Hand-over after the visit to the national purchasing office for public kitchens

They buy for the central kitchens that cook for hospitals and schools, and will tender for ceiling-mounted delta picking robots: three axes, no turning of the product. Packs are lifted off a belt into crates by hand today, and the kitchens can't fill those shifts. The framework means 250 robots a year.

**Work**
- 6 kg, gripper included, in a space 800 mm across and 300 mm high.
- 60 picks a minute with full load over 300 mm of travel, two shifts a day.
- Repeats within 0.2 mm.
- Crates snag: the tool plate must survive 700 N, downward or sideways, anywhere in that space.
- The load must not drop when power fails.

**Place**
- Their ceiling frames stand already. Three pads face down, 120° apart. Each has a 12 mm dowel 380 mm from the centre and an M16 bolt 40 mm to either side of it. The frame is open inside a radius of 355 mm.
- Body and arms stay within a 1,050 mm circle. Nothing hangs lower than 1,200 mm under the pads. The frames carry 140 kg.
- Grippers fit ISO 9409-1-40-4-M6.
- Hot-water jets every night (IP69), 0 to 45 °C, food underneath.
- 200 V three-phase from a separate cabinet, 2.5 kW on average.

**Tender terms**
- The kitchens' own fitters must be able to change a worn arm, drive or joint on site with hand tools.
- The price is fixed for the term, so the mechanical unit may cost us €14,000 to make, with about €120,000 for tooling in all.

We are a machine builder with our own machining and gear-cutting shop. We cannot grind teeth after hardening.

The designer's answer:

**Where the arms have to go**

The linkage comes first, because everything else takes its loads from it. I put the shoulder axes 150 mm from the centre, the arms at 270 mm, the rods at 700 mm between balls, and the plate's balls 75 mm out. The working space then lies from 506 to 806 mm under the shoulders. Its top asks an arm to rise 46°, since 700 − 270 sin 46° = 506. Its lower rim asks 96° below level, and there shoulder and plate joint stand 936 mm apart, of the 970 that arm and rod can span. I allow 46° up and 98° down, with polyurethane buffers one degree further.

A 600 mm rod would hang less deep. But at the rim it leans asin(400/600) = 42° sideways, and the socket I have in mind gives 43°. The 700 mm rod leans 35°.

Sixty picks a minute leaves one second for there and back. At 3 g, 300 mm takes 2√(0.3/29.4) = 0.2 s, so there is time for the lifts. About 10 kg moves at the plate. If one arm did all the work in the middle of the space, it would need 79 Nm to push that mass, 27 Nm for its weight and about 53 Nm to spin up its own rotor: some 160 Nm, and a little more for the arm itself. The lower rim asks more for the same acceleration.

The snag load sets the structure. I estimate that 700 N on the plate puts up to 3.4 kN into one rod at the lower rim, still to be tested.

**Torque without ground teeth**

With a motor of 6 Nm rated and 18 Nm peak, at 4,000 rpm, I want about 23 to 1: 160 Nm then takes less than half of the peak, which leaves something for the lower rim. Three precision coaxial reducers would be the simplest answer, but they would take a large share of €14,000, and we cut gears ourselves. One spur pair would need a 393-tooth wheel, 490 mm across even at module 1.25. Two stages fit: 17 to 88 teeth at module 1.25, then 17 to 76 at module 2, which makes 23.1. At 96% efficiency the shoulder gets 133 Nm rated, 400 Nm peak and 1,037°/s. Before losses, peak torque puts 5.5 kN on the last mesh. On a 24 mm face that is about 360 MPa at the pinion's tooth root. Handbooks give case-hardened 16MnCr5 some 430 MPa, less when the load reverses, so the teeth's fatigue life has to be worked out.

The trouble is backlash. The teeth must be hobbed thin to leave room for the quench: 0.12 mm in the last mesh. At a pitch radius of 76 mm and an arm of 270 mm that is 0.43 mm at the elbow, twice what the customer allows. So each wheel carries a 7 mm split wheel, which springs turn against it until the two grip the mating teeth from both sides. Four springs of 200 N at 56 mm give 45 Nm on the output. The weight of arm, plate and payload asks 30 Nm at most, so the play is closed whenever the plate stands still. In a hard move the split wheel may give way, and the wide one drives.

The output shaft runs in a matched pair of 7010 angular contact bearings, back to back. The first sits 53 mm from the arm's middle plane, so the overhang stays short. The countershaft has two 6204s, their outer rings held with retaining compound: a seat pressed 0.02 mm tight into the aluminium case would open by about 0.022 mm over a rise of 50 K, and the ring could creep. I buy stator and rotor without a frame and build housing, shields and shaft round them; the first pinion is then cut on the motor's own shaft, with no coupling. A spring-applied 6 Nm brake on that shaft holds 139 Nm at the shoulder.

The gears lie in a flat case, and the motor stands behind them under its own cover, 27 mm off the shoulder axis. The three drives follow one another round the centre like a pinwheel, and the corners of the motor covers stay within about 930 mm.

**Light where it moves**

Rods: an aluminium tube of 14 × 8 mm buckles at 2.3 kN, below the load. Steel holds but weighs 0.40 kg a tube. High-modulus carbon holds π² × 200,000 × 1,685 / 700² = 6.8 kN at 80 g, so I pay for carbon here.

Base, lid, gear cases, motor covers and arms are A356 sand castings with cores. Pressure dies of this size would use up the tooling money on 250 sets a year, and welded boxes leave seams to wash and much labour. Sand asks for draft, even walls and 2.5 mm of stock on machined faces. Iron would break the 140 kg limit. Base, gear cases and arms are solution treated and aged before machining: I estimate about 70 MPa in an arm's beam under the snag load, and the alloy yields near 80 as cast.

**Joints that get hosed**

Open cups held together by springs are cheap and easy to part. But a rod in tension would pull them open unless the springs held kilonewtons, and water gets in every night. I choose closed sockets: a 25 mm ball, an acetal liner, and an aluminium housing whose collar is rolled shut over both. The load presses the liner at about 3,400 / (25 × 11) = 12 MPa. The 11 mm neck sees 3.4 kN × 14.7 mm = 50 Nm, or 380 MPa, so the stud is quenched and tempered 420 stainless, hardened further from ball to collar. A boot closes one side and a snap-in lid the other. At 3,000 sockets a year a forging die pays. Two slotted spring-steel strips tie each pair of rods at the elbow and keep them from rolling about their own axes.

A double-lip seal closes each output. O-rings or gaskets sit under the outer caps and covers, and the gear cases close on liquid sealant. Nothing runs along the arms. Two cables a drive go from the connector plate through the hollow base, a clip and a grommet into the motor cover, with a loop that lets the plate lift 200 mm for wiring.

**Putting it together, and taking it apart**

Each drive is built alone: bearings, output shaft and wheel, countershaft, motor plate, motor, arm. It is located by two dowels and hangs on four M10 screws, reached from above with the lid off. The second dowel of each pair stands in a slot, so the hole distance need not be exact. Rods are bonded in a jig that sets 700 mm, so tube length doesn't matter. Each stud is turned by a straight key through the socket's open back, then lid and ties go on. A fitter changes a complete rod the same way. A worn ball can't be renewed alone, which is the price of the rolled socket.

**Against the note**

- Payload 6 kg, space 800 × 300 mm: met within the arm and ball ranges with 700 mm rods; still to be shown with the 660 mm rods named below. Arm and rod then span 930 mm, short of the rim's 936, so the space must lie 46 mm higher to keep the arms within 98° down. They then rise asin(200/270) = 48°, and on their buffers they would strike the base, which must be set back there.
- 60 picks a minute: to be tested. I estimate 7 g with full load in the middle and 4.5 g at the lower rim. Two shifts a day: not shown; the lives of teeth, bearings and liners have to be calculated.
- 0.2 mm: to be tested. Along the lower rim the linkage is soft, an estimated 21 to 46 N/mm. There 21 × 0.2 = 4 N shifts it that far, so joint friction must be worked out, and the linkage stiffened if need be.
- 700 N: to be tested. The rod has a factor of two against buckling; arms and base rest on estimates.
- Holding without power: met, 139 against 30 Nm.
- Frame: the lid clears it, inside 348 of 355 mm radius, and the pads' pattern fits, but three close 12 mm holes take three dowels only if these stand true to hundredths. One must become a slot, another a clearance hole. Circle: met by body and upper arms, about 930 mm. Lowest point: met in work, 239 + 806 + 22 = 1,067 mm under the pads; missed with all brakes released, when arms and rods hang almost straight and reach about 1,230 mm. The rods must come down to 660 mm, which lifts that to about 1,190 mm and leans them asin(400/660) = 37° of the socket's 43°; the arms' range and the rod load at the lower rim then have to be worked out again. With the brakes released, a gripper over 24 mm long still passes 1,200 mm; the buyer must say whether it counts.
- Mass: 126 kg by my sum of the assemblies, and 4 kg of oil and the payload make it 136, close under 140; to be weighed. Moves add some 10 kg × 7 g = 690 N, and a little more for the arms; whether the frames bear that too is a question for the buyer.
- Tool face: met, with four M6 on 40 mm, a 25 mm pilot and a 6 mm dowel hole. Supply: 200 V met; 2.5 kW average to be tested.
- IP69 and 0 to 45 °C: to be tested. Food underneath: the ball joints have food-grade grease; the gear oil must be food-grade too, which isn't specified yet.
- Changing on site: met for arm and joint, the joint as a complete rod. To be tested for a drive, whose encoder must be zeroed again against a fixture.
- €14,000 and the tooling sum: not costed. Our own gears, frameless motors, sand castings and standard bearings serve them. The castings' heat treatment is bought outside and comes on top.

Weak spots, all still open:
- Only the controller keeps the arms out of poses that bind a ball; one arm alone does so at about 90° below level. The three arm angles need a safety-rated watch that cuts the motors and sets the brakes first.
- The buffers are for jogging and a released brake, not for a runaway at full speed. A runaway or a bound ball can break the linkage and throw parts, so the robot may run only inside a fence that holds them and whose switch cuts the motors and sets the brakes. The buyer has yet to be asked for it.
- The ball stud's thread has little in hand in fatigue, an estimated 51 MPa against 55. If it breaks, the plate loses a rod and can drop or fling its load, so the thread must be thicker; its size has to be worked out and proved in a fatigue test, and may add weight at elbow and plate. The model below still has the old thread, rods and base, and I won't release it until all three are settled.

design.py (build123d, millimetres) builds the pieces and their assembly, and ends with product, the parts list, where each made piece names the folder of its shop programs. Its other words: bodies: what moves as one, the first standing still; joins: how the copies of a body hold; joints: a tree, each at 0 in the pose drawn; loops: pins that close a linkage; couples: gears, screws, belts and cables; cables: drawn only; order: each copy with the way it comes from, and how far; show: about six seconds of the product at work; stands: false if it is held, hung or bolted down; mounted: what a wall, door or bench holds; bends: pressed aside as the other moves; carries: the load of its use; yearly: how many are made in a year; spec: the ratings, loads, sizes and flows of such a product; drives: what moves each axis; tools: tool points with their payload. Part 1 of 3:

FILE: design.py
"""Ceiling-mounted delta picking robot: three axes, 6 kg, envelope 800 across and 300 high."""

import math
from functools import cache
from types import SimpleNamespace as Sizes

from build123d import *


# ---------------------------------------------------------------- linkage
SHOULDER_R, ARM, ROD, PAIR, PLATE_R = 150, 270, 700, 150, 75
HEADINGS = (210, 330, 90)
DROOP = 13.5
ARM_UP, ARM_DOWN, OVERRUN, BALL_SWING = 46, 98, 1, 43
HEAD_R = 22  # of a ball socket; the lower ones are the robot's lowest points
ELBOW_R = SHOULDER_R + ARM * math.cos(math.radians(DROOP))
LEAN = math.degrees(math.asin((ELBOW_R - PLATE_R) / ROD))
PLATE_Z = HEAD_R
ELBOW_Z = PLATE_Z + ROD * math.cos(math.radians(LEAN))
SHOULDER_Z = ELBOW_Z + ARM * math.sin(math.radians(DROOP))


def polar(radius, angle, about=(0, 0)):
    return about[0] + radius * math.cos(math.radians(angle)), about[1] + radius * math.sin(math.radians(angle))


def circle_of(radius, count, first=0):
    return [polar(radius, first + 360 * k / count) for k in range(count)]


def swung(points, angle):
    """Points (x, y, ...) turned about the origin."""
    c, s = math.cos(math.radians(angle)), math.sin(math.radians(angle))
    return [(x * c - y * s, x * s + y * c, *rest) for x, y, *rest in points]


def thrice(points):
    return [p for angle in (0, 120, 240) for p in swung(points, angle)]


def corners(length, width, about=(0, 0), *rest):
    return [(about[0] + i * length / 2, about[1] + j * width / 2, *rest) for i, j in ((1, -1), (1, 1), (-1, 1), (-1, -1))]


# ---------------------------------------------------------------- shop sizes
PITCH = {3: 0.5, 4: 0.7, 5: 0.8, 6: 1, 8: 1.25, 10: 1.5, 12: 1.75, 16: 1.5}
TAP_DRILL = {3: 2.5, 4: 3.3, 5: 4.2, 6: 5, 8: 6.8, 10: 8.5, 12: 10.2, 16: 14.5}
CLEAR = {3: 3.4, 4: 4.5, 5: 5.5, 6: 6.6, 8: 9, 10: 11, 16: 18}
RUN_ON, REAM_ON = 3, 1.5  # drilled room: pitches under a thread, mm under a reamed hole
STOCK, PRINT = 2.5, 25  # on the machined faces of castings; the height of a core's print
DRAFT = math.tan(math.radians(1.5))
TIGHT, SLIP, LEAD_IN = 0.02, 0.04, 0.5
EDGE_BREAK = 0.4  # cut on the open edges of milled faces, and not drawn
DOWEL_SLOT = (3, 0.02)  # the second dowel of a pair stands in a slot that points at the first: so much longer and wider than the dowel
GASKET, GASKET_SET = 1.5, 1.25  # free and squeezed
CORD, CORD_GROOVE = 2, (1.5, 2.8)  # O-rings: cord; depth and width of the groove
WASHER = {4: (4.2, 7.2, 1), 8: (8.4, 16, 1.6), 10: (10.5, 20, 2)}  # bore, outside, thickness: a bonded seal, and ISO 7089

# ---------------------------------------------------------------- gear train
# A drive's frame: origin on the shoulder axis, x toward the robot's centre, y up, z toward the motor.
FAST_MODULE, PINION_TEETH, COUNTER_TEETH = 1.25, 17, 88
SLOW_MODULE, SHAFT_TEETH, WHEEL_TEETH = 2, 17, 76
BACKLASH = 0.06  # a gear: room for the quench, since the teeth are not ground after it; the split wheels take it up
COUNTER_BACKLASH = 0.12  # the counter wheels have more, since their pinion stands in the motor, several fits away
RATIO = COUNTER_TEETH / PINION_TEETH * WHEEL_TEETH / SHAFT_TEETH  # 23.1
GEAR_LINE = 48
SLOW_CENTRES = SLOW_MODULE * (SHAFT_TEETH + WHEEL_TEETH) / 2
FAST_CENTRES = FAST_MODULE * (PINION_TEETH + COUNTER_TEETH) / 2
COUNTER_AT = polar(SLOW_CENTRES, GEAR_LINE)
MOTOR_AT = polar(SLOW_CENTRES - FAST_CENTRES, GEAR_LINE)
MAIN_BEARING, COUNTER_BEARING = (50, 80, 16), (20, 47, 14)  # 7010, a matched pair back to back, and 6204: bore, outside, width
MAIN_Z, MAIN_SPAN = 45, 12
SHIM, END_FLOAT = (63, 80, 0.5), 0.5  # DIN 988, picked so that the carrier nips the outer rings; room behind a bonded ring
MAIN_END = MAIN_Z + 2 * MAIN_BEARING[2] + MAIN_SPAN
COUNTER_Z = (80, 165)
BOSS_TOP, SHOULDER_BORE = COUNTER_Z[0] + COUNTER_BEARING[2], 74
BONDED_SEAT = COUNTER_BEARING[1] + SLIP  # F7 for retaining compound
MAIN_SEAT = MAIN_BEARING[1] + SLIP / 2  # G7 for retaining compound, which keeps the outer rings fast in the warm aluminium
CLIP_ROOM = (80, 1.5)  # in the main boss, for the lugs of the output wheel's circlip: diameter, depth
OUTPUT_SEAL = (56, 72, 8)
FLANGE_D, FLANGE_Z, FLANGE_BACK, FLANGE_CORD, SHAFT_HOLLOW = 82, 8, 27, 22, (25, 32)
ARM_SCREWS, ARM_THREAD, ARM_DOWEL = circle_of(33, 6, 30), 11.5, (33, 0)
WHEEL_BORE, WHEEL_FACE = 45, (103, 127)
NUT_THREAD, NUT_PITCH, NUT_D, NUT_HIGH, SHAFT_END = 40, 1.5, 58, 11, 138  # KMK 8
WHEEL_KEY, WHEEL_KEY_Z = (14, 9, 32), 108.5  # DIN 6885: width, height, length
SHAFT_FACE, COUNTER_BORE, COUNTER_HUB, COUNTER_FACE = (95.5, 128), 25, (134, 162), (146, 160)
COUNTER_KEY, COUNTER_KEY_Z = (8, 7, 22), 148
PINION_FACE, HOB_ROOM = (139, 161), 15  # the pinion is cut on the motor's shaft, and a neck lets the hob run out
# Each wheel carries a thin split wheel on its hub. Springs in pockets of both turn them apart until they grip the mating teeth from both sides:
# A pin with play keeps the springs wound until the mate is in; a 0.3 lead-in on the ends of the teeth is not drawn
SPLIT_T, SPLIT_FLOAT, STOP_PIN, PIN_PLAY = 7, 0.1, (5, 14), 1.3  # the spring pin's free end stands open, over its nominal size
HUB_PLAY = 0.08  # of a split wheel on its hub, which swells when the wide wheel is pressed on its shaft
SPRING_D, SPRING_WIRE, SPRING_COILS, SPRING_FREE, SPRING_LONG = 10, 2, 7, 26.4, 22  # 45.5 N/mm, 200 N
POCKET_WIDE, POCKET_DEEP, POCKET_END = 10.4, 5.2, (17, 6)  # a cross slot gives the spring a flat seat
# clip: groove, thickness and width by DIN 471; web: its recess, from and to a radius, and depth; way: how the springs turn the wide wheel
SLOW = Sizes(module=SLOW_MODULE, teeth=WHEEL_TEETH, backlash=BACKLASH, face=WHEEL_FACE, hub=62, clip=(59, 2, 6), springs=(56, 4), pin=polar(64, 22),
             holes=circle_of(51, 4, 45), hole_d=32, web=(33, 68, 12), way=1)
FAST = Sizes(module=FAST_MODULE, teeth=COUNTER_TEETH, backlash=COUNTER_BACKLASH, face=COUNTER_FACE, hub=40, clip=(37.5, 1.75, 4.4), springs=(36, 2), pin=(0, 43),
             holes=[polar(36, angle) for angle in (60, 120, 240, 300)], hole_d=24, web=(21, 50, 6), way=-1)
CARRIER_D, CARRIER_Z, CARRIER_NOSE, CARRIER_SCREWS = 130, 29, MAIN_Z - SHIM[2], circle_of(54, 6, 0)

# ---------------------------------------------------------------- gear case, in the drive's frame
CASE_PAD, CASE_BACK, CASE_NECK, CASE_FRONT, CASE_TOP = 38, 39, 186, 198, 148
CASE_FLANGE = [(145, -101, 8), (145, 154, 8), (-99, 154, 8), (-101, -101, 75)]
CASE_AT_NECK = [(142, -100, 6), (142, 153, 6), (-92, 153, 6), (-92, 66, 12), (-99.5, 50, 12), (-100, -100, 75)]
CASE_AT_BACK = [(138, -96, 10), (138, 150, 10), (-80, 150, 10), (-80, 70, 12), (-96, 50, 12), (-96, -96, 94)]
NOSE_X, NOSE_WALL, NOSE_GAP = 78, 13, 10  # the web that closes the middle between the three cases
CASE_FLOOR, LEDGE_UNDER, LEDGE, MOTOR_Z = 48, 144, 164, 188
CASE_ROOM = [(130, -82, 12), (130, 98, 14), (90, 139, 14), (-28, 139, 14), (-72, 95, 14), (-72, 66, 14), (-88, 46, 14), (-88, -82, 83)]
MAIN_BOSS, COUNTER_BOSS, CORED = [(68, 0), (62, 3), (60, 10), (51, 20), (48, 48.5)], [(37, 0), (32, 4), (30, 48.5)], (34, 19)  # (r, height)
GEAR_ROOM = [(0, 0, 81), (*COUNTER_AT, 59), (70, -56, 25)]  # the opening in the ledge: circles (x, y, r)
PLATE_SCREWS = [(-63, -63), (-66, 60), (6, 114), (109, 116), (109, -30), (94, -78)]
PLATE_DOWELS = [(-34, 87), (104, -55)]  # in the plate: a hole, then a slot
PLATE_SLOT_WAY = math.degrees(math.atan2(PLATE_DOWELS[0][1] - PLATE_DOWELS[1][1], PLATE_DOWELS[0][0] - PLATE_DOWELS[1][0]))
MOTOR_PLATE = [(0, 0, 89), (*COUNTER_AT, 67), *((x, y, 10) for x, y in PLATE_SCREWS + PLATE_DOWELS)]
RECESS = [*((x, y, r + 1) for x, y, r in MOTOR_PLATE), (-50, 120, 17)]
CASE_BOLTS, CASE_DOWELS = [(118, 65), (118, 145), (-58, 65), (-62, 145)], [(118, 105), (-60, 105)]  # (x, z); in the base the dowels have a hole, then a slot
CASE_THREAD = 21.5  # for the four M10 that a drive hangs on, tightened to 74 Nm
CABLE_SLOT, SLOT_SIZE = (-40, 177), (44, 23)  # the slot passes a motor plug
PORT_X, PORT_Z, PORT_FLAT, FILLER_Y, OIL_LEVEL = 139, 125, (24, 63), 80, 18  # filler and sight glass on a flat of the inner wall (width, cutter); 1.7 litres of oil reach its middle
POWER_CABLE, SIGNAL_CABLE, GROMMET = (11, -8), (7, 10), (9, 2.5, 0.4)  # diameter, place in the slot; length, flange, squeeze
DRAIN_AT, DRAIN_Y, DRAIN_SIZE, DRAIN_PITCH, DRAIN_D, DRAIN_T = (73, 135), -96.5, (64, 60), (50, 46), 24, 3
DRAIN_THREAD, SUMP_AT = 7.5, (42, -22)  # a cover of the same size closes each bay of the base, above the hub
MARK_ANGLE, MARK_WIDE, MARK_TOP = 54, 20, 28  # zero marks on hub and case, in line when the arm is level
# Stop wedges, drawn along the arm as it meets them: that angle, the side, the pad's place, then foot and tip, each as the ends of its face and the corners behind
STOP_TIP, STOP_PAD_Z, STOP_PAD, STOP_LAND = 1, 12, (20, 6), (40, 24, 22)  # the arm's flat lands: from its middle line, length, width
UPPER_STOP = Sizes(angle=180 - ARM_UP - OVERRUN, side=-1, pad=109, foot=(90, 132, (62, 110), (52, 100)), tip=(96, 124, (110, 62), (96, 60)))
LOWER_STOP = Sizes(angle=180 + ARM_DOWN + OVERRUN, side=1, pad=84, foot=(69, 99, (88, 74), (58, 76)), tip=(70, 98, (87, 64), (69, 64)))

# ---------------------------------------------------------------- motor cover, in the drive's frame
COVER_ROOT, COVER_END, COVER_WALL, COVER_EDGE, COVER_BLEND = 211, 410, 4.5, 6, 3
COVER_SEAT, COVER_SPOT = COVER_ROOT - 1.5, 20
COVER_FLANGE = [(145, -101, 8), (145, 146.5, 8), (-99, 146.5, 8), (-101, -101, 75)]
COVER_AT_ROOT = [(117, -76, 7), (117, 114, 8), (20, 135, 300), (-91, 100, 14), (-99, 20, 300), (-95, -44, 20), (-72, -76, 14)]
COVER_AT_END = [(112, -68, 7), (112, 102, 8), (30, 117, 300), (-63, 100, 14), (-68, 30, 300), (-64, -28, 20), (-55, -65, 10)]
COVER_SCREWS = [(-81, 126), (-91, -35), (-34, -92), (133, -88), (133, 23), (133, 135)]
SCALLOP = ((-92, -35, 14), (-68, -27, 5))  # the vee that reaches the outer screw: (x, y, r) of its bottom at root and end
SCALLOP_WAY, SCALLOP_FLANK = 18, 54

# ---------------------------------------------------------------- base and lid: x along a lug, z from the shoulder axes
LUG_TURN = 36.5
BASE_FLOOR, BASE_LEDGE, BASE_TOP, PAD_UNDER, PAD_TOP = 158, 210, 236, 204, 239
LUG_HALF, PAD_FROM = 62, 360
LUG_BOLTS, LUG_DOWEL = [(380, -40), (380, 40)], (380, 0)  # M16 and a 12 H7 dowel to the ceiling frame
BASE_RIM = [(215, -121, 60), (405, -LUG_HALF, 10), (412, 0, 380), (405, LUG_HALF, 10), (314, 134, 40), (187, 191, 200)]
TUB_AT_LEDGE = [(214, -120, 60), (322, -85, 10), (334, 20, 30), (312, 132, 20), (186, 189, 200)]
TUB_AT_FOOT = [(208, -117, 60), (304, -2, 10), (317, 18, 8), (299, 40, 20), (152, 156, 200)]
ROOM_AT_TOP = [(209, -110, 70), (318, -76, 16), (325, 20, 30), (305, 124, 16), (182, 181, 200)]
ROOM_AT_LEDGE = [(208, -109, 70), (311, -73, 16), (323, 20, 30), (301, 119, 16), (180, 178, 200)]
ROOM_AT_FLOOR = [(201, -107, 70), (294, -3, 16), (306, 18, 12), (291, 40, 16), (150, 150, 200)]
LID_SCREWS = thrice([(211, -103), (317, -67), (307, 112), (165, 179)])
LID_RIM = [(214, -120, 60), (338, -81, 22), (343, 20, 60), (322, 127, 24), (186, 190, 200)]
LID_Z, LID_TOP, LID_WALL, LID_BOSS = BASE_TOP + GASKET_SET, 256, 6, (17, 11, 272)
RIB, RIB_TOP, POST_TOP, POST_AT, CASE_SEAT, CASE_SPOT, FRAME_UNDER = 9, 180, 184, (170, 38), 162, 24, 241
POSTS_AT, POST_THREAD = [(0, 0), *thrice([POST_AT])], 14
PANEL_AT, PANEL_SIZE, PANEL_Z, PANEL_T, PANEL_OPENING = (-10, 0), (220, 130), 258, 6, (188, 98)
PANEL_SCREWS = [(PANEL_AT[0] + x, y) for x in (-102, 0, 102) for y in (-57, 57)]
# Round keyed connectors of two sizes, so that neither plug fits the other's socket
POWER = Sizes(at=(-2, -18), flange=51, pitch=40, barrel=44.5, back=40, poles=20)
SIGNAL = Sizes(at=(58, 20), flange=45, pitch=35, barrel=38, back=34, poles=24)
BATTERY_AT, BATTERY_CUTOUT, BATTERY_PITCH = (-70, 0), (62, 62), (56, 76)
CONNECTOR_SCREWS, HATCH_SCREWS = [p for c in (POWER, SIGNAL) for p in corners(c.pitch, c.pitch, c.at)], corners(*BATTERY_PITCH, BATTERY_AT)
FUSE_AT, FUSE_HOLE, FUSE_DEEP = (-14, 32), 12.5, 32
LID_EARTH, EARTH_SPOT, EARTH_THREAD = (41, 57, FRAME_UNDER + 1), 16, 10.5

# ---------------------------------------------------------------- upper arm: x along it, y up, z toward the hub cap
HUB_R, HUB_FACE, HUB_BORE, HUB_WEB = 68, 24, 100, 1
SCREW_SEAT = 84  # on the hub's web; it leaves 2 of wall before the arm's hollow
CAP_D, CAP_T, CAP_SCREWS = 132, 4.5, circle_of(56, 6, 30)
PRY_NOTCHES, PRY_NOTCH = circle_of(CAP_D / 2, 2, 60), (12, 1.5)  # under the cap's rim, to lift it off its O-ring
# Rows: x, y from, y to, half width, fullness
ARM_ROWS = [(14, -63, 63, 23, 5), (45, -52, 55, 23, 4.5), (75, -38, 43, 23, 4), (100, -28, 39, 22.5, 3.6), (125, -19, 38, 22, 3.2),
            (155, -10, 38, 21, 3), (200, -1, 38, 19.5, 2.6), (235, 4, 39, 18.5, 2.3), (262, 5, 42, 18.5, 2.1), (275, 6, 43, 18.5, 2)]
ARM_CORE = [(44, -11, 11, 12, 3), (60, -20, 20, 15, 3), (85, -26, 33, 17, 3.4), (105, -21, 33, 17, 3.2), (125, -13, 33, 16.5, 3),
            (155, -5, 33, 15.5, 2.8), (200, 5, 33, 14, 2.5), (235, 11, 33, 12, 2.2), (258, 17, 33, 8, 2), (272, 18, 32, 7, 2)]
TIP_X, TIP_Y, TIP_R, TIP_FROM, TIP_BORE = 283, 25, 21.5, 252, 18
TIP_CAP_D, TIP_CAP_T, TIP_SCREWS = 39, 2.5, circle_of(14.5, 4)
STUD_SEAT = 29  # from a ball's centre to the face that its stud is screwed against
BAR_HALF = PAIR / 2 - STUD_SEAT
BAR_END = [(-13, -13, 6), (12, -13, 6), (12, 13, 6), (-13, 13, 6)]
BAR_SHOULDER = [(-13.7, -13.7, 6), (12.4, -13.7, 6), (12.4, 15, 6), (-13.7, 15, 6)]
BAR_GUSSET = [(-17, -14.2, 7), (12.9, -14.2, 6), (12.9, 23, 6), (-17, 23, 7)]
BAR_MIDDLE = [(-24, -15, 9), (13.5, -15, 6), (13.5, 40, 6), (-24, 40, 9)]

# ---------------------------------------------------------------- ball joints and rods: origin in the ball, stud along z, rod along x
BALL_R, BALL_END, NECK_R, BALL_KEY = 12.5, -11.3, 5.5, (8.1, 7, 10)  # hexagon in the ball: flats, depth, depth drilled
NECK_BLENDS, NECK_END, BOOT_LIP_R, BOOT_SEAT = (2, 5), 14.7, 8.5, (15, 2)  # radii at the neck's ends; the boot's round groove: diameter, radius
LINER_R, LINER_Z, LINER_NIP, LINER_SLITS = 13.7, (-7.5, 3.5), 0.01, (4, 1, -4)  # slits in its mouth: number, width, their floor
STUD_THREAD, STUD_END, COLLAR_D, COLLAR_Z, COLLAR_FLATS, STUD_PILOT = 12, 62, 22, 24, 19, (13, 4)
STUD_WAIST, WAIST_LONG = 9, 13.5  # between pilot and thread: it stretches under the stud's 50 Nm, and keeps bending off the thread
PILOT_DEEP = STUD_PILOT[1] + WAIST_LONG - 2.5
STUD_DEEP = STUD_END - STUD_SEAT + 3
HEAD_BACK, HEAD_FACE, RIM_R, RIM_TOP, RIM_RELIEF = -12.5, 2.5, 19.5, 5, 6
HEAD_ROWS = [(HEAD_BACK - 1, 11.5, 24, 2), (-2, HEAD_R - 0.3, 28, 7.7), (0, HEAD_R, 28, 8), (HEAD_FACE + 1, HEAD_R - 0.5, 28, 7.5)]  # a drop's shape: z, radius, then place and radius of its tail
MOUTH_R, MOUTH_LEAD, COLLAR_WALL, COLLAR_HIGH = 12.2, 0.7, 1.2, 1.55  # the rolled mouth, and the collar that it is rolled from
PLUG_D, PLUG_SEAT = 17, -10.3
PLUG_LIP, PLUG_RIM, PLUG_BEAD = 1, 19, 18.6  # the lid's rim lies on the socket's back, and its bead snaps behind a lip, into a bore as wide as the rim
SHANK_R, SHANK_END, CUFF_R, CUFF_FROM, SHANK_THREAD = 9, 76, 11.5, 65, 19
PIN_X, PIN_D, PIN_LONG = 44, 5, 35
END_FROM, END_NECK, SLEEVE_FROM, SLEEVE_TO, SLEEVE_D, TUBE_FROM, END_FLATS = 60, 91, 96, 135, 16.5, 107, 14
TUBE_D, TUBE_BORE, JIG_ROOM = 14, 8, 0.5  # the tube floats in its sleeves, and the bonding jig sets the rod's length
# A rod buckles at 6.8 kN; 700 N on the plate gives it 3.4 kN at the worst place, the envelope's lower rim
TIE_WIDE, TIE_T, TIE_GAP, TIE_BOLT, TIE_SLOT, TIE_WAIST, TIE_HOLE = 14, 2, 20.6, 38, (56.5, 19, 6), (19, 18, 2.5), 8
BUSH_D, BUSH_FLANGE, BUSH_LONG, SPACER_FLATS = 7, (11, 1), 4, 10

# ---------------------------------------------------------------- travelling plate
TRAVEL_T, TRAVEL_EDGE = 20, 1.5
TRAVEL_OUTLINE = [(PLATE_R - 14, -BAR_HALF, 10), (PLATE_R + 12, -BAR_HALF, 2), (PLATE_R + 12, BAR_HALF, 2), (PLATE_R - 14, BAR_HALF, 10)]
TRAVEL_WINDOW = [(36, -26, 7), (62, -32, 7), (62, 32, 7), (36, 26, 7)]
TOOL_SCREWS, TOOL_DOWEL, TOOL_PILOT, TOOL_BORE = circle_of(20, 4, 45), (20, 0), (25, 6), 16  # ISO 9409-1-40-4-M6

# ---------------------------------------------------------------- servo motor, z from its flange
MOTOR_TURN, MOTOR_SQUARE, MOTOR_CORNER, MOTOR_FLANGE, MOTOR_D = 45, 130, 166, 12, 128
SPIGOT_D, SPIGOT, MOTOR_SCREWS = 110, 5.5, circle_of(72.5, 4, 45)  # 130 frame: 110 spigot, M8 on 145
FRONT_BEARING, REAR_BEARING, MOTOR_SEAL = (25, 52, 15), (20, 47, 14), (25, 40, 7)  # 6205, 6204
SEAL_Z, FRONT_Z, REAR_Z, BRAKE_Z, REAR_FACE = -3.5, 5, 125, 143, 144.5
STATOR_D, STATOR_BORE, STATOR_Z, WINDING, WINDING_ROOM, REGISTER, REGISTER_PLAY = 120, 70, (37, 99), 11, 100, 4, 0.1
HOUSING_Z = (STATOR_Z[0] - REGISTER, STATOR_Z[1] + REGISTER)  # it takes the stator's heat to the front shield, and so to the gear case
ROTOR_D, ROTOR_BORE = 68, 28
TIE_BOLTS, TIE_SINK, MOTOR_CAP_SCREWS = circle_of(55, 4, 22.5), 7.5, circle_of(58, 4, 45)
BRAKE_D, BRAKE_END, BRAKE_SCREWS, BRAKE_SEAT, BRAKE_KEY, BRAKE_KEY_Z = 84, 175, circle_of(36, 3, 60), 15, (5, 5, 14), 153
BOARD_D, BOARD_Z, BOARD_T, BOARD_SCREWS = 60, 183, 1.6, circle_of(25, 3, 60)
ROTOR_END, MAGNET, SENSOR_HIGH, SENSOR_GAP = 170, (8, 3), 1.2, 1  # the board's parts face the magnet, which gives the sensor about 48 mT
MAGNET_TOP = BOARD_Z - SENSOR_HIGH - SENSOR_GAP
MOTOR_CAP_R, MOTOR_CAP_END, MOTOR_CAP_WALL = 53, 194, 2.5
LEAD_HOLES, LEAD_HOLE_D, OUTLET_Z, OUTLET_FLAT, OUTLET_SPOT, OUTLET_DEEP = [(46.5, 0), (0, 46.5)], 6, 117, 62, 32, 13


# ================================================================ sketches
def rounded(points, z=0):
    """A polygon of (x, y, corner radius)."""
    arcs = []
    for before, here, after in zip(points[-1:] + points[:-1], points, points[1:] + points[:1]):
        p = Vector(*here[:2], z)
        a, b = ((Vector(*q[:2], z) - p).normalized() for q in (before, after))
        half = math.acos(a.dot(b)) / 2
        back, r = here[2] / math.tan(half), here[2]
        arcs.append((p + a * back, p + (a + b).normalized() * (r / math.sin(half) - r), p + b * back))
    edges = [e for arc, nxt in zip(arcs, arcs[1:] + arcs[:1]) for e in (Edge.make_three_point_arc(*arc), Edge.make_line(arc[2], nxt[0]))]
    return Face(Wire(edges))


def inset(points, by):
    """The corners of a counter-clockwise rounded polygon, moved inward."""
    out = []
    for before, here, after in zip(points[-1:] + points[:-1], points, points[1:] + points[:1]):
        a, b = (Vector(*here[:2]) - Vector(*before[:2])).normalized(), (Vector(*after[:2]) - Vector(*here[:2])).normalized()
        shift = Vector(-a.Y - b.Y, a.X + b.X) * (by / (1 + a.dot(b)))
        out.append((here[0] + shift.X, here[1] + shift.Y, max(here[2] - by * math.copysign(1, a.cross(b).Z), 2)))
    return out


def belt(circles, z=0, grow=0):
    """The outline of a belt drawn tight round circles (x, y, r)."""
    first = here = max(circles, key=lambda c: c[0] + c[2])
    angle, runs = 0, []
    while angle < 360 or here is not first:
        turns = []
        for c in circles:
            apart = math.dist(c[:2], here[:2])
            if apart > abs(c[2] - here[2]):
                normal = math.degrees(math.atan2(c[1] - here[1], c[0] - here[0]) - math.acos((here[2] - c[2]) / apart))
                turns.append(((normal - angle) % 360, c))
        turn, nxt = min(turns)
        runs.append([here, angle, angle + turn])
        here, angle = nxt, angle + turn
        if len(runs) > 1 and runs[-1][0] is first and angle >= 360:
            runs[0][1] = runs.pop()[1] - 360
            break
    at = lambda c, a: Vector(*polar(c[2] + grow, a, c), z)
    edges = [e for (c, a, b), nxt in zip(runs, runs[1:] + runs[:1])
             for e in (Edge.make_three_point_arc(at(c, a), at(c, (a + b) / 2), at(c, b)), Edge.make_line(at(c, b), at(nxt[0], b)))]
    return Face(Wire(edges))


def flat(points, z=0):
    return Face(Wire.make_polygon([(x, y, z) for x, y in points]))


def disc(x, y, r, z):
    return Face(Wire.make_circle(r, Plane((x, y, z))))


def broken(profile):
    """A turned profile of (r, z) or (r, z, chamfer), with its chamfers drawn out."""
    out = []
    for before, here, after in zip(profile[-1:] + profile[:-1], profile, profile[1:] + profile[:1]):
        if len(here) == 2:
            out.append(here)
        else:
            out += [tuple(h + (q - h) * here[2] / math.dist(p[:2], here[:2]) for h, q in zip(here[:2], p)) for p in (before, after)]
    return out


def half_section(profile, balls=(), coves=()):
    """The face that is revolved about z. Between points that lie on one of the balls, given by their radii, or on one of the coves (r, z, radius), it runs on that arc."""
    points, edges = [Vector(r, 0, z) for r, z in broken(profile)], []
    arcs = [(Vector(r, 0, z), radius) for r, z, radius in (*((0, 0, radius) for radius in balls), *coves)]
    for a, b in zip(points, points[1:] + points[:1]):
        on = [c + (a + b - c * 2).normalized() * radius for c, radius in arcs if abs((a - c).length - radius) + abs((b - c).length - radius) < 1e-6]
        edges.append(Edge.make_three_point_arc(a, on[0], b) if on else Edge.make_line(a, b))
    return Face(Wire(edges))


def on_ball(radius, z):
    return math.sqrt(radius**2 - z**2), z


def groove(r0, r1, z0, z1):
    return half_section([(r0, z0), (r1, z0), (r1, z1), (r0, z1)])


def cord_groove(bore, z):
    """The groove in a spigot for an O-ring that seals in this bore."""
    return bore / 2 - CORD_GROOVE[0], bore / 2, z - CORD_GROOVE[1] / 2, z + CORD_GROOVE[1] / 2


def tip_radius(module, teeth):
    return module * (teeth + 2) / 2


def tooth_gaps(module, teeth, z, backlash=BACKLASH):
    """What the hob takes from a blank: 20 degree involute gaps, with a tooth on +x."""
    pitch, pressure = module * teeth / 2, math.radians(20)
    base, root, top = pitch * math.cos(pressure), pitch - 1.25 * module, tip_radius(module, teeth) + 0.1
    involute = lambda r: math.tan(math.acos(base / r)) - math.acos(base / r)
    half = lambda r: math.degrees((math.pi * module / 2 + backlash) / (2 * pitch) - involute(pitch) + involute(max(r, base)))
    start, gaps = max(base, root), []
    for k in range(teeth):
        at = lambda r, side: Vector(*polar(r, (k + 0.5) * 360 / teeth + side * half(r)), z)
        edges = [Edge.make_three_point_arc(at(start, s), at((start + top) / 2, s), at(top, s)) for s in (1, -1)]
        edges += [Edge.make_line(at(root, s), at(start, s)) for s in (1, -1) if start > root]
        edges += [Edge.make_line(at(root, 1), at(root, -1)), Edge.make_three_point_arc(at(top, 1), at(top + 0.2, 0), at(top, -1))]
        gaps.append(Face(Wire(edges)))
    return gaps


def rib_section(x, y0, y1, half, fullness):
    """The arm across x: widest on the parting at z = 0, and leaning in from there."""
    edges = []
    for side in (1, -1):
        points = []
        for k in range(13):
            t = math.pi * k / 12
            reach = (abs(math.cos(t)) ** fullness + math.sin(t) ** fullness) ** (-1 / fullness)
            rise = reach * math.sin(t) * (0 < k < 12)
            points.append(Vector(x, (y0 + y1) / 2 + ((y1 - y0) / 2 - 2 * DRAFT * half * rise) * reach * math.cos(t), side * half * rise))
        edges.append(Edge.make_spline(points, [Vector(0, -2 * DRAFT, side), Vector(0, -2 * DRAFT, -side)]))
    return Face(Wire(edges))


class Tapped(BasePartObject):
    """A tapped hole along -z, with the drilled room under it unless it goes through."""

    def __init__(self, d, depth, through=False):
        under = [(0, -depth)] if through else [(TAP_DRILL[d] / 2, -depth), (TAP_DRILL[d] / 2, -depth - RUN_ON * PITCH[d]), (0, -depth - RUN_ON * PITCH[d] - 0.18 * TAP_DRILL[d])]
        super().__init__(Solid.revolve(half_section([(0, 0), (d / 2, 0), (d / 2, -depth), *under]), 360, Axis.Z), mode=Mode.SUBTRACT)


class Reamed(BasePartObject):
    """A blind dowel hole along -z, with its lead-in and the drilled room under it."""

    def __init__(self, d, depth):
        r, drilled = d / 2, d / 2 - 0.1
        profile = [(0, 0), (r + LEAD_IN, 0), (r, -LEAD_IN), (r, -depth), (drilled, -depth), (drilled, -depth - REAM_ON), (0, -depth - REAM_ON - 0.36 * drilled)]
        super().__init__(Solid.revolve(half_section(profile), 360, Axis.Z), mode=Mode.SUBTRACT)


class Bore(BasePartObject):
    """A flat-bottomed hole along -z, with a lead-in if it takes a fit."""

    def __init__(self, d, depth, lead_in=0):
        mouth = [(d / 2 + lead_in, 0), (d / 2, -lead_in)] if lead_in else [(d / 2, 0)]
        super().__init__(Solid.revolve(half_section([(0, 0), *mouth, (d / 2, -depth), (0, -depth)]), 360, Axis.Z), mode=Mode.SUBTRACT)


ON_FLOOR = (Align.CENTER, Align.CENTER, Align.MIN)
DOWN = Rot(180, 0, 0)  # a hole or screw that enters from below
FROM_Y, FROM_MINUS_Y, FROM_X = Rot(-90, 0, 0), Rot(90, 0, 0), Rot(0, 90, 0)


def places(points, z, way=Location()):
    return [Pos(x, y, z) * way for x, y in points]


def side_places(points, y, way):
    return [Pos(x, y, z) * way for x, z in points]


def key_seat(key, shaft_d, z):
    """Where a parallel key lies on its shaft: on +x, sunk by DIN 6885."""
    return Plane((shaft_d / 2 - {5: 3, 6: 3.5, 8: 4, 14: 5.5}[key[0]], 0, z), x_dir=(0, 0, 1), z_dir=(1, 0, 0))


def keyway_top(key, shaft_d):
    return key_seat(key, shaft_d, 0).origin.X + key[1] + 0.3


def keyway(key, shaft_d, z):
    return flat([(0, -key[0] / 2), (keyway_top(key, shaft_d), -key[0] / 2), (keyway_top(key, shaft_d), key[0] / 2), (0, key[0] / 2)], z)


def dowel_slot(d):
    """Length and width."""
    return d + DOWEL_SLOT[0], d + DOWEL_SLOT[1]


def on_base(points):
    """Places (x, z) on top of a gear case, as (x, y) on the base."""
    return thrice(swung([(SHOULDER_R - x, z) for x, z in points], -LUG_TURN))


def along_cases(point):
    """That place for each gear case, with the direction of the case's -x on the base."""
    return [(place, 120 * k - LUG_TURN) for k, place in enumerate(on_base([point]))]


# ================================================================ base
def pad_outline():
    """The ceiling pad: the end of the lug."""
    edge = lambda a, b: (PAD_FROM, a[1] + (b[1] - a[1]) * (PAD_FROM - a[0]) / (b[0] - a[0]), 6)
    return [edge(BASE_RIM[0], BASE_RIM[1]), *BASE_RIM[1:4], edge(BASE_RIM[3], BASE_RIM[4])]


@cache
def base_core():
    """The tub's room with its bosses, posts and ribs, and a print on top"""
    top = BASE_TOP + STOCK
    levels = ((ROOM_AT_FLOOR, 4, BASE_FLOOR), (ROOM_AT_FLOOR, 0, BASE_FLOOR + 3), (ROOM_AT_LEDGE, 0, BASE_LEDGE + 3), (ROOM_AT_TOP, 0, top))
    with BuildPart() as core:
        loft([rounded(inset(thrice(rim), by), z) for rim, by, z in levels], ruled=True)
        with Locations(places(LID_SCREWS, BASE_FLOOR - 1)):
            Cone(17, 14, top - BASE_FLOOR + 2, align=ON_FLOOR, mode=Mode.SUBTRACT)
        with Locations(places(on_base(CASE_BOLTS), BASE_FLOOR)):
            Cone(19, 11, CASE_SEAT + STOCK - BASE_FLOOR, align=ON_FLOOR, mode=Mode.SUBTRACT)
        with Locations(places(on_base(corners(*DRAIN_PITCH, SUMP_AT)), BASE_FLOOR)):
            Cone(10, 7, 4, align=ON_FLOOR, mode=Mode.SUBTRACT)
        with Locations(places(POSTS_AT, BASE_FLOOR)):
            Cone(12, 9, POST_TOP + STOCK - BASE_FLOOR, align=ON_FLOOR, mode=Mode.SUBTRACT)
        for angle in (60, 180, 300):
            loft([flat(swung(corners(250, wide, (125, 0)), angle), z) for wide, z in ((RIB + 8, BASE_FLOOR), (RIB + 1, BASE_FLOOR + 3), (RIB - 1, RIB_TOP))], ruled=True, mode=Mode.SUBTRACT)
        loft([rounded(inset(thrice(ROOM_AT_TOP), by), z) for by, z in ((-3, top), (-1, top + PRINT))])
    return core.part


@cache
def base_outside():
    top = BASE_TOP + STOCK
    with BuildPart() as casting:
        loft([rounded(thrice(rim), z) for rim, z in ((TUB_AT_FOOT, CASE_TOP - STOCK), (TUB_AT_LEDGE, BASE_LEDGE))], ruled=True)
        loft([rounded(thrice(BASE_RIM), BASE_LEDGE), rounded(inset(thrice(BASE_RIM), -0.8), top)])
        for angle in (0, 120, 240):
            for z0, in0, z1, in1 in ((PAD_UNDER - STOCK, 1.5, BASE_LEDGE, 1), (top, 1, PAD_TOP + STOCK, 1.5)):
                loft([rounded(swung(inset(pad_outline(), in0), angle), z0), rounded(swung(inset(pad_outline(), in1), angle), z1)])
    return casting.part


def make_base():
    with BuildPart() as base:
        add(base_outside())
        add(base_core(), mode=Mode.SUBTRACT)
        split(bisect_by=Plane.XY.offset(CASE_TOP))
        split(bisect_by=Plane.XY.offset(PAD_TOP), keep=Keep.BOTTOM)
        extrude(flat(thrice([(PAD_FROM - 2, -200), (PAD_FROM - 2, 200)]), BASE_TOP), 10, mode=Mode.SUBTRACT)
        for angle in (0, 120, 240):
            extrude(flat(swung(corners(80, 220, (PAD_FROM + 38, 0)), angle), PAD_UNDER), -10, mode=Mode.SUBTRACT)
        with Locations(places(thrice(LUG_BOLTS), PAD_TOP)):
            Bore(CLEAR[16], PAD_TOP - PAD_UNDER)
        with Locations(places(thrice([LUG_DOWEL]), PAD_TOP)):
            Bore(12, PAD_TOP - PAD_UNDER, LEAD_IN)
        with Locations(places(LID_SCREWS, BASE_TOP)):
            Tapped(8, 18)
        with Locations(places(on_base(CASE_BOLTS), CASE_SEAT + 6)):  # spot faces and holes for the gear cases
            Bore(CASE_SPOT, 6)
            Bore(CLEAR[10], 30)
        with Locations(places(on_base(CASE_DOWELS[:1]), CASE_TOP, DOWN)):
            Bore(10, 14, LEAD_IN)
        with BuildSketch(Plane.XY.offset(CASE_TOP)):
            with Locations([Pos(*at) * Rot(0, 0, way) for at, way in along_cases(CASE_DOWELS[1])]):
                SlotOverall(*dowel_slot(10))
        extrude(amount=14, mode=Mode.SUBTRACT)
        chamfer(base.edges(Select.LAST).group_by(Axis.Z)[0], LEAD_IN)
        with Locations(places(on_base([SUMP_AT]), CASE_TOP, DOWN)):
            Bore(DRAIN_D, 14)
        with Locations(places(on_base(corners(*DRAIN_PITCH, SUMP_AT)), CASE_TOP, DOWN)):
            Tapped(5, DRAIN_THREAD)
        with BuildSketch(Plane.XY.offset(CASE_TOP)):
            with Locations([Pos(*at) * Rot(0, 0, way) for at, way in along_cases(CABLE_SLOT)]):
                SlotOverall(*SLOT_SIZE)
        extrude(amount=14, mode=Mode.SUBTRACT)
        with Locations(places(POSTS_AT, POST_TOP + 4)):  # earth point and cable clips
            Bore(20, 4)
        with Locations(places(POSTS_AT, POST_TOP)):
            Tapped(6, POST_THREAD)
    return base.part


@cache
def lid_core():
    """The lid's hollow and the panel's opening, with a print under the rim"""
    rim, face = thrice(LID_RIM), LID_Z - STOCK
    frame = lambda size, grow, z: rounded(corners(size[0] + grow, size[1] + grow, PANEL_AT, 10 + grow / 2), z)
    with BuildPart() as core:
        loft([rounded(inset(rim, 11), face), rounded(inset(rim, 15), LID_TOP - LID_WALL)])
        fillet(core.edges().group_by(Axis.Z)[-1], 4)
        with Locations(places(LID_SCREWS, face)):
            Cone(14, 18, LID_TOP - LID_Z, align=ON_FLOOR, mode=Mode.SUBTRACT)
        loft([frame(PANEL_SIZE, 2, FRAME_UNDER), frame(PANEL_SIZE, 16, LID_TOP - LID_WALL)], mode=Mode.SUBTRACT)
        loft([frame(PANEL_OPENING, 2, FRAME_UNDER - 1), frame(PANEL_OPENING, 0, PANEL_Z + STOCK + 10)])
        loft([rounded(inset(rim, by), z) for by, z in ((11, face - PRINT), (9, face))])
    return core.part


@cache
def lid_outside():
    rim, face, (foot, head, boss_top) = thrice(LID_RIM), LID_Z - STOCK, LID_BOSS
    with BuildPart() as casting:
        loft([rounded(inset(rim, by), z) for by, z in ((0, face), (2, LID_TOP - 6), (4, LID_TOP - 2), (9, LID_TOP))], ruled=True)
        with Locations(places(LID_SCREWS, 0)):
            add(turned([(0, face), (foot, face), (foot - 0.6, LID_TOP - 2), (head - 0.5, boss_top + STOCK), (0, boss_top + STOCK)]))
        loft([rounded(corners(PANEL_SIZE[0] + g, PANEL_SIZE[1] + g, PANEL_AT, 12), z) for g, z in ((12, LID_TOP), (2, PANEL_Z + STOCK))])
    return casting.part


def make_lid():
    with BuildPart() as lid:
        add(lid_outside())
        add(lid_core(), mode=Mode.SUBTRACT)
        split(bisect_by=Plane.XY.offset(LID_Z))
        split(bisect_by=Plane.XY.offset(LID_BOSS[2]), keep=Keep.BOTTOM)
        extrude(flat(corners(PANEL_SIZE[0] + 20, PANEL_SIZE[1] + 20, PANEL_AT), PANEL_Z), 5, mode=Mode.SUBTRACT)
        with Locations(places(LID_SCREWS, LID_BOSS[2])):
            Bore(CLEAR[8], 40)
        with Locations(places(PANEL_SCREWS, PANEL_Z)):
            Tapped(5, 11)
        with Locations(Pos(*LID_EARTH) * Pos(0, 0, -3) * DOWN):
            Bore(EARTH_SPOT, 3)
        with Locations(Pos(*LID_EARTH) * DOWN):
            Tapped(6, EARTH_THREAD)
    return lid.part


def make_grommet():
    """Guards and grips two cables in the base's slot; each goes in through a slit"""
    long, flange, squeeze = GROMMET
    with BuildPart() as grommet:
        for grow, high in ((squeeze, -long), (flange, flange)):
            with BuildSketch():
                SlotOverall(SLOT_SIZE[0] + 2 * grow, SLOT_SIZE[1] + 2 * grow)
            extrude(amount=high)
        with BuildSketch():
            for d, x in (POWER_CABLE, SIGNAL_CABLE):
                with Locations((x, 0)):
                    Circle(d / 2)
                    Rectangle(0.8, SLOT_SIZE[1], align=(Align.CENTER, Align.MIN))
        extrude(amount=long, both=True, mode=Mode.SUBTRACT)
    return grommet.part


def make_lid_gasket():
    with BuildPart() as gasket:
        with BuildSketch(mode=Mode.PRIVATE) as opening:
            add(rounded(inset(thrice(LID_RIM), 13)))
            with Locations(LID_SCREWS):
                Circle(16.5, mode=Mode.SUBTRACT)
            offset(amount=3)
        with BuildSketch():
            add(rounded(thrice(LID_RIM)))
            add(opening.sketch, mode=Mode.SUBTRACT)
            with Locations(LID_SCREWS):
                Circle(CLEAR[8] / 2, mode=Mode.SUBTRACT)
        extrude(amount=GASKET)
    return gasket.part


def make_panel():
    """Connector plate on the lid."""
    with BuildPart() as panel:
        with BuildSketch():
            add(rounded(corners(*PANEL_SIZE, PANEL_AT, 10)))
            add(rounded(corners(*BATTERY_CUTOUT, BATTERY_AT, 3)), mode=Mode.SUBTRACT)
            for connector in (POWER, SIGNAL):
                with Locations(connector.at):
                    Circle(connector.back / 2 + 0.5, mode=Mode.SUBTRACT)
            with Locations(CONNECTOR_SCREWS + HATCH_SCREWS):
                Circle(2, mode=Mode.SUBTRACT)
            with Locations(PANEL_SCREWS):
                Circle(CLEAR[5] / 2, mode=Mode.SUBTRACT)
            with Locations(FUSE_AT):
                Circle(FUSE_HOLE / 2, mode=Mode.SUBTRACT)
        extrude(amount=PANEL_T)
    return panel.part


def make_panel_gasket():
    with BuildPart() as gasket:
        with BuildSketch():
            add(rounded(corners(*PANEL_SIZE, PANEL_AT, 10)))
            add(rounded(corners(*PANEL_OPENING, PANEL_AT, 10)), mode=Mode.SUBTRACT)
            with Locations(PANEL_SCREWS):
                Circle(CLEAR[5] / 2, mode=Mode.SUBTRACT)
        extrude(amount=GASKET)
    return gasket.part


# ================================================================ gear case and cover
def wedge_face(z):
    """From the arm's middle line; it leans with the draft of the arm's land."""
    return STOP_LAND[0] + STOP_PAD[1] - DRAFT * z


def wedge_outline(stop, outline, z):
    near, far, *behind = outline
    points = [(x, stop.side * y, 3) for x, y in ((near, wedge_face(z)), (far, wedge_face(z)), *behind)]
    return rounded(swung(points, stop.angle), z)


def stop_place(stop):
    """The pad's seat on a wedge: z points at the arm."""
    return Rot(0, 0, stop.angle) * Pos(stop.pad, stop.side * wedge_face(STOP_PAD_Z), STOP_PAD_Z) * Rot(stop.side * (90 + math.degrees(math.atan(DRAFT))), 0, 0)


PORTS = [Pos(PORT_X, y, PORT_Z) * FROM_X for y in (FILLER_Y, OIL_LEVEL)]


@cache
def case_core():
    """The oil room, the recess and the main bore, with a print at each end"""
    front = CASE_FRONT + STOCK
    with BuildPart() as core:
        loft([rounded(CASE_ROOM, CASE_FLOOR), rounded(inset(CASE_ROOM, -2.5), LEDGE_UNDER)])
        fillet(core.edges().group_by(Axis.Z)[0], 5)
        chamfer(core.edges().group_by(Axis.Z)[-1], 2)
        for (x, y), boss in (((0, 0), MAIN_BOSS), (COUNTER_AT, COUNTER_BOSS)):
            add(Pos(x, y, CASE_FLOOR) * turned([(0, 0), *boss, (0, boss[-1][1])]), mode=Mode.SUBTRACT)
        loft([disc(*COUNTER_AT, CORED[1] - 2, CASE_FLOOR + 2), disc(*COUNTER_AT, CORED[1] + 1, BOSS_TOP + 5)])
        loft([disc(0, 0, CORED[0] - 1, CASE_PAD - PRINT), disc(0, 0, CORED[0] + 2, BOSS_TOP + 5)])
        loft([belt(GEAR_ROOM, LEDGE_UNDER - 1, -0.5), belt(GEAR_ROOM, LEDGE + STOCK)])
        loft([belt(RECESS, z, by) for z, by in ((LEDGE + STOCK, -STOCK - 1), (front, -STOCK), (front + PRINT, -STOCK - 2))], ruled=True)
    return core.part


@cache
def case_outside():
    with BuildPart() as nose:
        inner, low = CASE_AT_BACK[0][0] - 2, CASE_AT_BACK[0][1] + 1
        ell = lambda d: [(NOSE_X + d, low + d, 6), (inner - d, low + d, 3), (inner - d, low + NOSE_WALL - d, 3), (NOSE_X + NOSE_WALL - d, low + NOSE_WALL - d, 6),
                         (NOSE_X + NOSE_WALL - d, CASE_TOP - 3 - d, 3), (NOSE_X + d, CASE_TOP - 3 - d, 3)]
        loft([rounded(ell(2.5), -60), rounded(ell(0), CASE_BACK + 8)])
        split(bisect_by=Plane(Vector(SHOULDER_R, 0, 0) + Vector(0.5, 0, -math.sqrt(0.75)) * NOSE_GAP, z_dir=(-0.5, 0, math.sqrt(0.75))))
    with BuildPart() as casting:
        loft([rounded(CASE_AT_BACK, CASE_BACK), rounded(CASE_AT_NECK, CASE_NECK)])
        fillet(casting.edges().group_by(Axis.Z)[0], 7)
        loft([rounded(inset(CASE_FLANGE, 0.4), CASE_NECK), rounded(CASE_FLANGE, CASE_FRONT + STOCK)])
        add(nose.part)
        loft([disc(0, 0, CARRIER_D / 2, CASE_PAD - STOCK), disc(0, 0, CARRIER_D / 2 + 3, CASE_BACK)])
        for stop in (UPPER_STOP, LOWER_STOP):
            loft([wedge_outline(stop, stop.tip, STOP_TIP), wedge_outline(stop, stop.foot, CASE_BACK + 6)])
        loft([rounded(swung(corners(long, MARK_WIDE + more, (81.5, 0), 3), 180 + MARK_ANGLE), z) for long, more, z in ((12, -2, MARK_TOP), (18, 1, CASE_BACK + 6))])
        back = casting.faces().filter_by(Plane.XY).filter_by_position(Axis.Z, CASE_BACK - 0.1, CASE_BACK + 0.1)
        wedge = max(back.sort_by(SortBy.AREA)[-1].inner_wires(), key=lambda w: w.center().Y)
        fillet(wedge.edges() + back.edges().filter_by(lambda e: NOSE_X < e.center().X < NOSE_X + NOSE_WALL + 2 and -82 < e.center().Y < 140), 2.5)
    return casting.part

def make_gear_case():
    with BuildPart() as case:
        add(case_outside())
        add(case_core(), mode=Mode.SUBTRACT)
        split(bisect_by=Plane.XY.offset(CASE_FRONT), keep=Keep.BOTTOM)
        split(bisect_by=Plane.XZ.offset(-CASE_TOP))
        # Arm side: carrier pad and main bearing bore
        with Locations(Pos(0, 0, CASE_PAD - 5) * DOWN):
            Bore(CARRIER_D + 8, 5)
        with Locations(Pos(0, 0, CASE_PAD) * DOWN):
            Bore(MAIN_SEAT, MAIN_END - CASE_PAD, 1)
            Bore(SHOULDER_BORE, BOSS_TOP - CASE_PAD)
        with Locations(places(CARRIER_SCREWS, CASE_PAD, DOWN)):
            Tapped(5, 10.5)
        with Locations(stop_place(UPPER_STOP), stop_place(LOWER_STOP)):
            Tapped(5, 9)
        # Motor side: recess for the motor plate and the countershaft's seat
        extrude(belt(RECESS, LEDGE), CASE_FRONT - LEDGE, dir=(0, 0, 1), mode=Mode.SUBTRACT)
        for (x, y), boss in (((0, 0), MAIN_BOSS), (COUNTER_AT, COUNTER_BOSS)):
            with Locations((x, y, BOSS_TOP + 5)):
                Bore(2 * boss[-1][0] + 8, 5)
        with Locations((0, 0, BOSS_TOP)):
            Bore(*CLIP_ROOM)
        with Locations((*COUNTER_AT, BOSS_TOP)):
            Bore(BONDED_SEAT, COUNTER_BEARING[2], LEAD_IN)
        with Locations(places(PLATE_SCREWS, LEDGE)):
            Tapped(6, 12.5)
        with Locations(places(PLATE_DOWELS, LEDGE)):
            Reamed(6, 12)
        with Locations(places(COVER_SCREWS, CASE_FRONT)):
            Tapped(8, 16)
        # Top: joint with the base, made with liquid sealant
        with Locations(side_places(CASE_BOLTS, CASE_TOP, FROM_Y)):
            Tapped(10, CASE_THREAD)
        with Locations(side_places(CASE_DOWELS, CASE_TOP, FROM_Y)):
            Reamed(10, 14)
        with BuildSketch(Plane.XZ.offset(-CASE_TOP)):
            with Locations(CABLE_SLOT):
                SlotOverall(*SLOT_SIZE)
        extrude(amount=20, mode=Mode.SUBTRACT)
        # Inner wall: filler and sight glass
        with Locations(PORTS):
            Tapped(16, 10, through=True)
        wide, cutter = PORT_FLAT
        with BuildSketch(Plane.XY.offset(PORT_Z)):
            with Locations((PORT_X + cutter / 2, (FILLER_Y + OIL_LEVEL) / 2)):
                SlotCenterToCenter(FILLER_Y - OIL_LEVEL + wide, cutter, rotation=90)
        extrude(amount=wide / 2, both=True, mode=Mode.SUBTRACT)
        # Underside: oil drain
        extrude(Plane.XZ.offset(-DRAIN_Y) * rounded(corners(DRAIN_SIZE[0] + 3, DRAIN_SIZE[1] + 3, DRAIN_AT, 8.5)), 8, dir=(0, -1, 0), mode=Mode.SUBTRACT)
        with Locations(side_places([DRAIN_AT], DRAIN_Y, FROM_MINUS_Y)):
            Bore(DRAIN_D, 16)
        with Locations(side_places(corners(*DRAIN_PITCH, DRAIN_AT), DRAIN_Y, FROM_MINUS_Y)):
            Tapped(5, DRAIN_THREAD)
    return case.part


def make_motor_plate():
    """Closes the gear room, on liquid sealant, and carries countershaft and motor"""
    with BuildPart() as plate:
        extrude(belt(MOTOR_PLATE, LEDGE), MOTOR_Z - LEDGE, dir=(0, 0, 1))
        with Locations((*MOTOR_AT, MOTOR_Z)):
            Bore(SPIGOT_D, SPIGOT + 0.2, LEAD_IN)
            Bore(40, MOTOR_Z - LEDGE)
        with Locations([Pos(*MOTOR_AT) * Rot(0, 0, MOTOR_TURN) * at for at in places(MOTOR_SCREWS, MOTOR_Z)]):
            Tapped(8, 15.5)
        with Locations(Pos(*COUNTER_AT, LEDGE) * DOWN):
            Bore(BONDED_SEAT, COUNTER_Z[1] + COUNTER_BEARING[2] + END_FLOAT - LEDGE, LEAD_IN)
        with Locations(places(PLATE_SCREWS, MOTOR_Z)):
            Bore(CLEAR[6], MOTOR_Z - LEDGE)
        with Locations(places(PLATE_DOWELS[:1], LEDGE, DOWN)):
            Reamed(6, 10)
        with BuildSketch(Plane.XY.offset(LEDGE)):
            with Locations(PLATE_DOWELS[1]):
                SlotOverall(*dowel_slot(6), rotation=PLATE_SLOT_WAY)
        extrude(amount=10, mode=Mode.SUBTRACT)
        chamfer(plate.edges(Select.LAST).group_by(Axis.Z)[0], LEAD_IN)
    return plate.part


def cover_section(z, wall=0):
    t = (z - COVER_ROOT) / (COVER_END - COVER_ROOT)
    return rounded(inset([tuple(a + (b - a) * t for a, b in zip(p, q)) for p, q in zip(COVER_AT_ROOT, COVER_AT_END)], wall), z)


def scallop(z, grow=0):
    t = (z - COVER_ROOT) / (COVER_END - COVER_ROOT)
    x, y, r = (a + (b - a) * t for a, b in zip(*SCALLOP))
    tip = polar((r + grow) / math.cos(math.radians(SCALLOP_FLANK)), SCALLOP_WAY, (x, y))
    return rounded([(*tip, r + grow), *((*polar(70, SCALLOP_WAY + side * (90 + SCALLOP_FLANK), tip), 2) for side in (1, -1))], z)


@cache
def cover_core():
    """The room for the motor, with a print under the flange"""
    face = CASE_FRONT + GASKET_SET - STOCK
    with BuildPart() as core:
        loft([cover_section(face, COVER_WALL), cover_section(COVER_END - COVER_WALL, COVER_WALL)])
        fillet(core.edges().group_by(Axis.Z)[-1], COVER_EDGE - 2)
        loft([scallop(face - 1, COVER_WALL), scallop(COVER_END, COVER_WALL)], mode=Mode.SUBTRACT)
        loft([Pos(0, 0, -z) * cover_section(face, by) for by, z in ((COVER_WALL + 2, PRINT), (COVER_WALL - 1, 0))])
    return core.part


@cache
def cover_outside():
    face = CASE_FRONT + GASKET_SET - STOCK
    with BuildPart() as casting:
        loft([cover_section(COVER_ROOT), cover_section(COVER_END)])
        fillet(casting.edges().group_by(Axis.Z)[-1], COVER_EDGE)
        extrude(flat(corners(400, 400), face), COVER_ROOT - face, dir=(0, 0, 1))
        fillet(casting.faces().filter_by(Plane.XY).sort_by(Axis.Z)[1].inner_wires()[0].edges(), COVER_BLEND)
        loft([rounded(inset(COVER_FLANGE, by), z) for by, z in ((0, face), (0.4, COVER_ROOT - 1.5), (1.5, COVER_ROOT + 0.3), (7, COVER_END + 1))], ruled=True, mode=Mode.INTERSECT)
        loft([scallop(COVER_ROOT), scallop(COVER_END + 1)], mode=Mode.SUBTRACT)
    return casting.part


def make_motor_cover():
    with BuildPart() as cover:
        add(cover_outside())
        add(cover_core(), mode=Mode.SUBTRACT)
        split(bisect_by=Plane.XY.offset(CASE_FRONT + GASKET_SET))
        with Locations(places(COVER_SCREWS, COVER_ROOT)):
            Bore(COVER_SPOT, COVER_ROOT - COVER_SEAT)
            Bore(CLEAR[8], COVER_ROOT - CASE_FRONT)
    return cover.part


def make_cover_gasket():
    with BuildPart() as gasket:
        with BuildSketch():
            add(rounded(inset(COVER_FLANGE, 0.6)))
            add(belt(RECESS), mode=Mode.SUBTRACT)
            with Locations(COVER_SCREWS):
                Circle(CLEAR[8] / 2, mode=Mode.SUBTRACT)
        extrude(amount=GASKET)
    return gasket.part


def drain_plate(thickness, opening=0):
    with BuildPart() as plate:
        with BuildSketch():
            RectangleRounded(*DRAIN_SIZE, 7)
            with GridLocations(*DRAIN_PITCH, 2, 2):
                Circle(CLEAR[5] / 2, mode=Mode.SUBTRACT)
            if opening:
                Circle(opening / 2, mode=Mode.SUBTRACT)
        extrude(amount=thickness)
    return plate.part


def make_drain_cover():
    return drain_plate(DRAIN_T)


def make_drain_gasket():
    return drain_plate(GASKET, DRAIN_D)


# ================================================================ gear train
# Turned profiles run from the low end along the outside, and back along the bore.
CARRIER = [(OUTPUT_SEAL[1] / 2, CARRIER_Z, LEAD_IN), (CARRIER_D / 2, CARRIER_Z, 1), (CARRIER_D / 2, CASE_PAD, 0.3), ((MAIN_BEARING[1] - SLIP) / 2, CASE_PAD),
           ((MAIN_BEARING[1] - SLIP) / 2, CARRIER_NOSE, LEAD_IN), (34, CARRIER_NOSE), (34, CARRIER_Z + OUTPUT_SEAL[2]), (OUTPUT_SEAL[1] / 2, CARRIER_Z + OUTPUT_SEAL[2])]
CARRIER_CORD = CASE_PAD + 3
OUTPUT_SHAFT = [(0, FLANGE_Z), ((FLANGE_D - SLIP) / 2, FLANGE_Z, 1), ((FLANGE_D - SLIP) / 2, FLANGE_BACK, 0.5), (OUTPUT_SEAL[0] / 2, FLANGE_BACK), (OUTPUT_SEAL[0] / 2, MAIN_Z, 1),
                ((MAIN_BEARING[0] + TIGHT / 2) / 2, MAIN_Z), ((MAIN_BEARING[0] + TIGHT / 2) / 2, MAIN_END - 1, LEAD_IN), ((WHEEL_BORE + 2 * TIGHT) / 2, MAIN_END - 1),
                ((WHEEL_BORE + 2 * TIGHT) / 2, WHEEL_FACE[1] - 1, LEAD_IN), (NUT_THREAD / 2, WHEEL_FACE[1] - 1), (NUT_THREAD / 2, SHAFT_END, 1),
                (SHAFT_HOLLOW[0] / 2, SHAFT_END), (SHAFT_HOLLOW[0] / 2, SHAFT_HOLLOW[1]), (0, SHAFT_HOLLOW[1] - 0.18 * SHAFT_HOLLOW[0])]
NUT_RELIEF = (NUT_THREAD / 2 - 1.2, NUT_THREAD / 2, WHEEL_FACE[1] - 1, WHEEL_FACE[1] + 2)
OUTPUT_WHEEL = [(WHEEL_BORE / 2, MAIN_END, LEAD_IN), ((SLOW.hub - HUB_PLAY) / 2, MAIN_END, 1.5), ((SLOW.hub - HUB_PLAY) / 2, WHEEL_FACE[0]), (tip_radius(SLOW_MODULE, WHEEL_TEETH), WHEEL_FACE[0]),
                (tip_radius(SLOW_MODULE, WHEEL_TEETH), WHEEL_FACE[1]), (WHEEL_BORE / 2, WHEEL_FACE[1], LEAD_IN)]
JOURNAL = (COUNTER_BEARING[0] + TIGHT / 2) / 2
COUNTERSHAFT = [(0, COUNTER_Z[0] + 0.5), (JOURNAL, COUNTER_Z[0] + 0.5, LEAD_IN), (JOURNAL, COUNTER_Z[0] + COUNTER_BEARING[2]), (13, COUNTER_Z[0] + COUNTER_BEARING[2]), (13, SHAFT_FACE[0]),
                (tip_radius(SLOW_MODULE, SHAFT_TEETH), SHAFT_FACE[0]), (tip_radius(SLOW_MODULE, SHAFT_TEETH), SHAFT_FACE[1]), (14.2, SHAFT_FACE[1]), (14.2, COUNTER_HUB[0]),
                ((COUNTER_BORE + 1.5 * TIGHT) / 2, COUNTER_HUB[0]), ((COUNTER_BORE + 1.5 * TIGHT) / 2, COUNTER_Z[1], LEAD_IN), (JOURNAL, COUNTER_Z[1]),
                (JOURNAL, COUNTER_Z[1] + COUNTER_BEARING[2] - 0.5, LEAD_IN), (0, COUNTER_Z[1] + COUNTER_BEARING[2] - 0.5)]
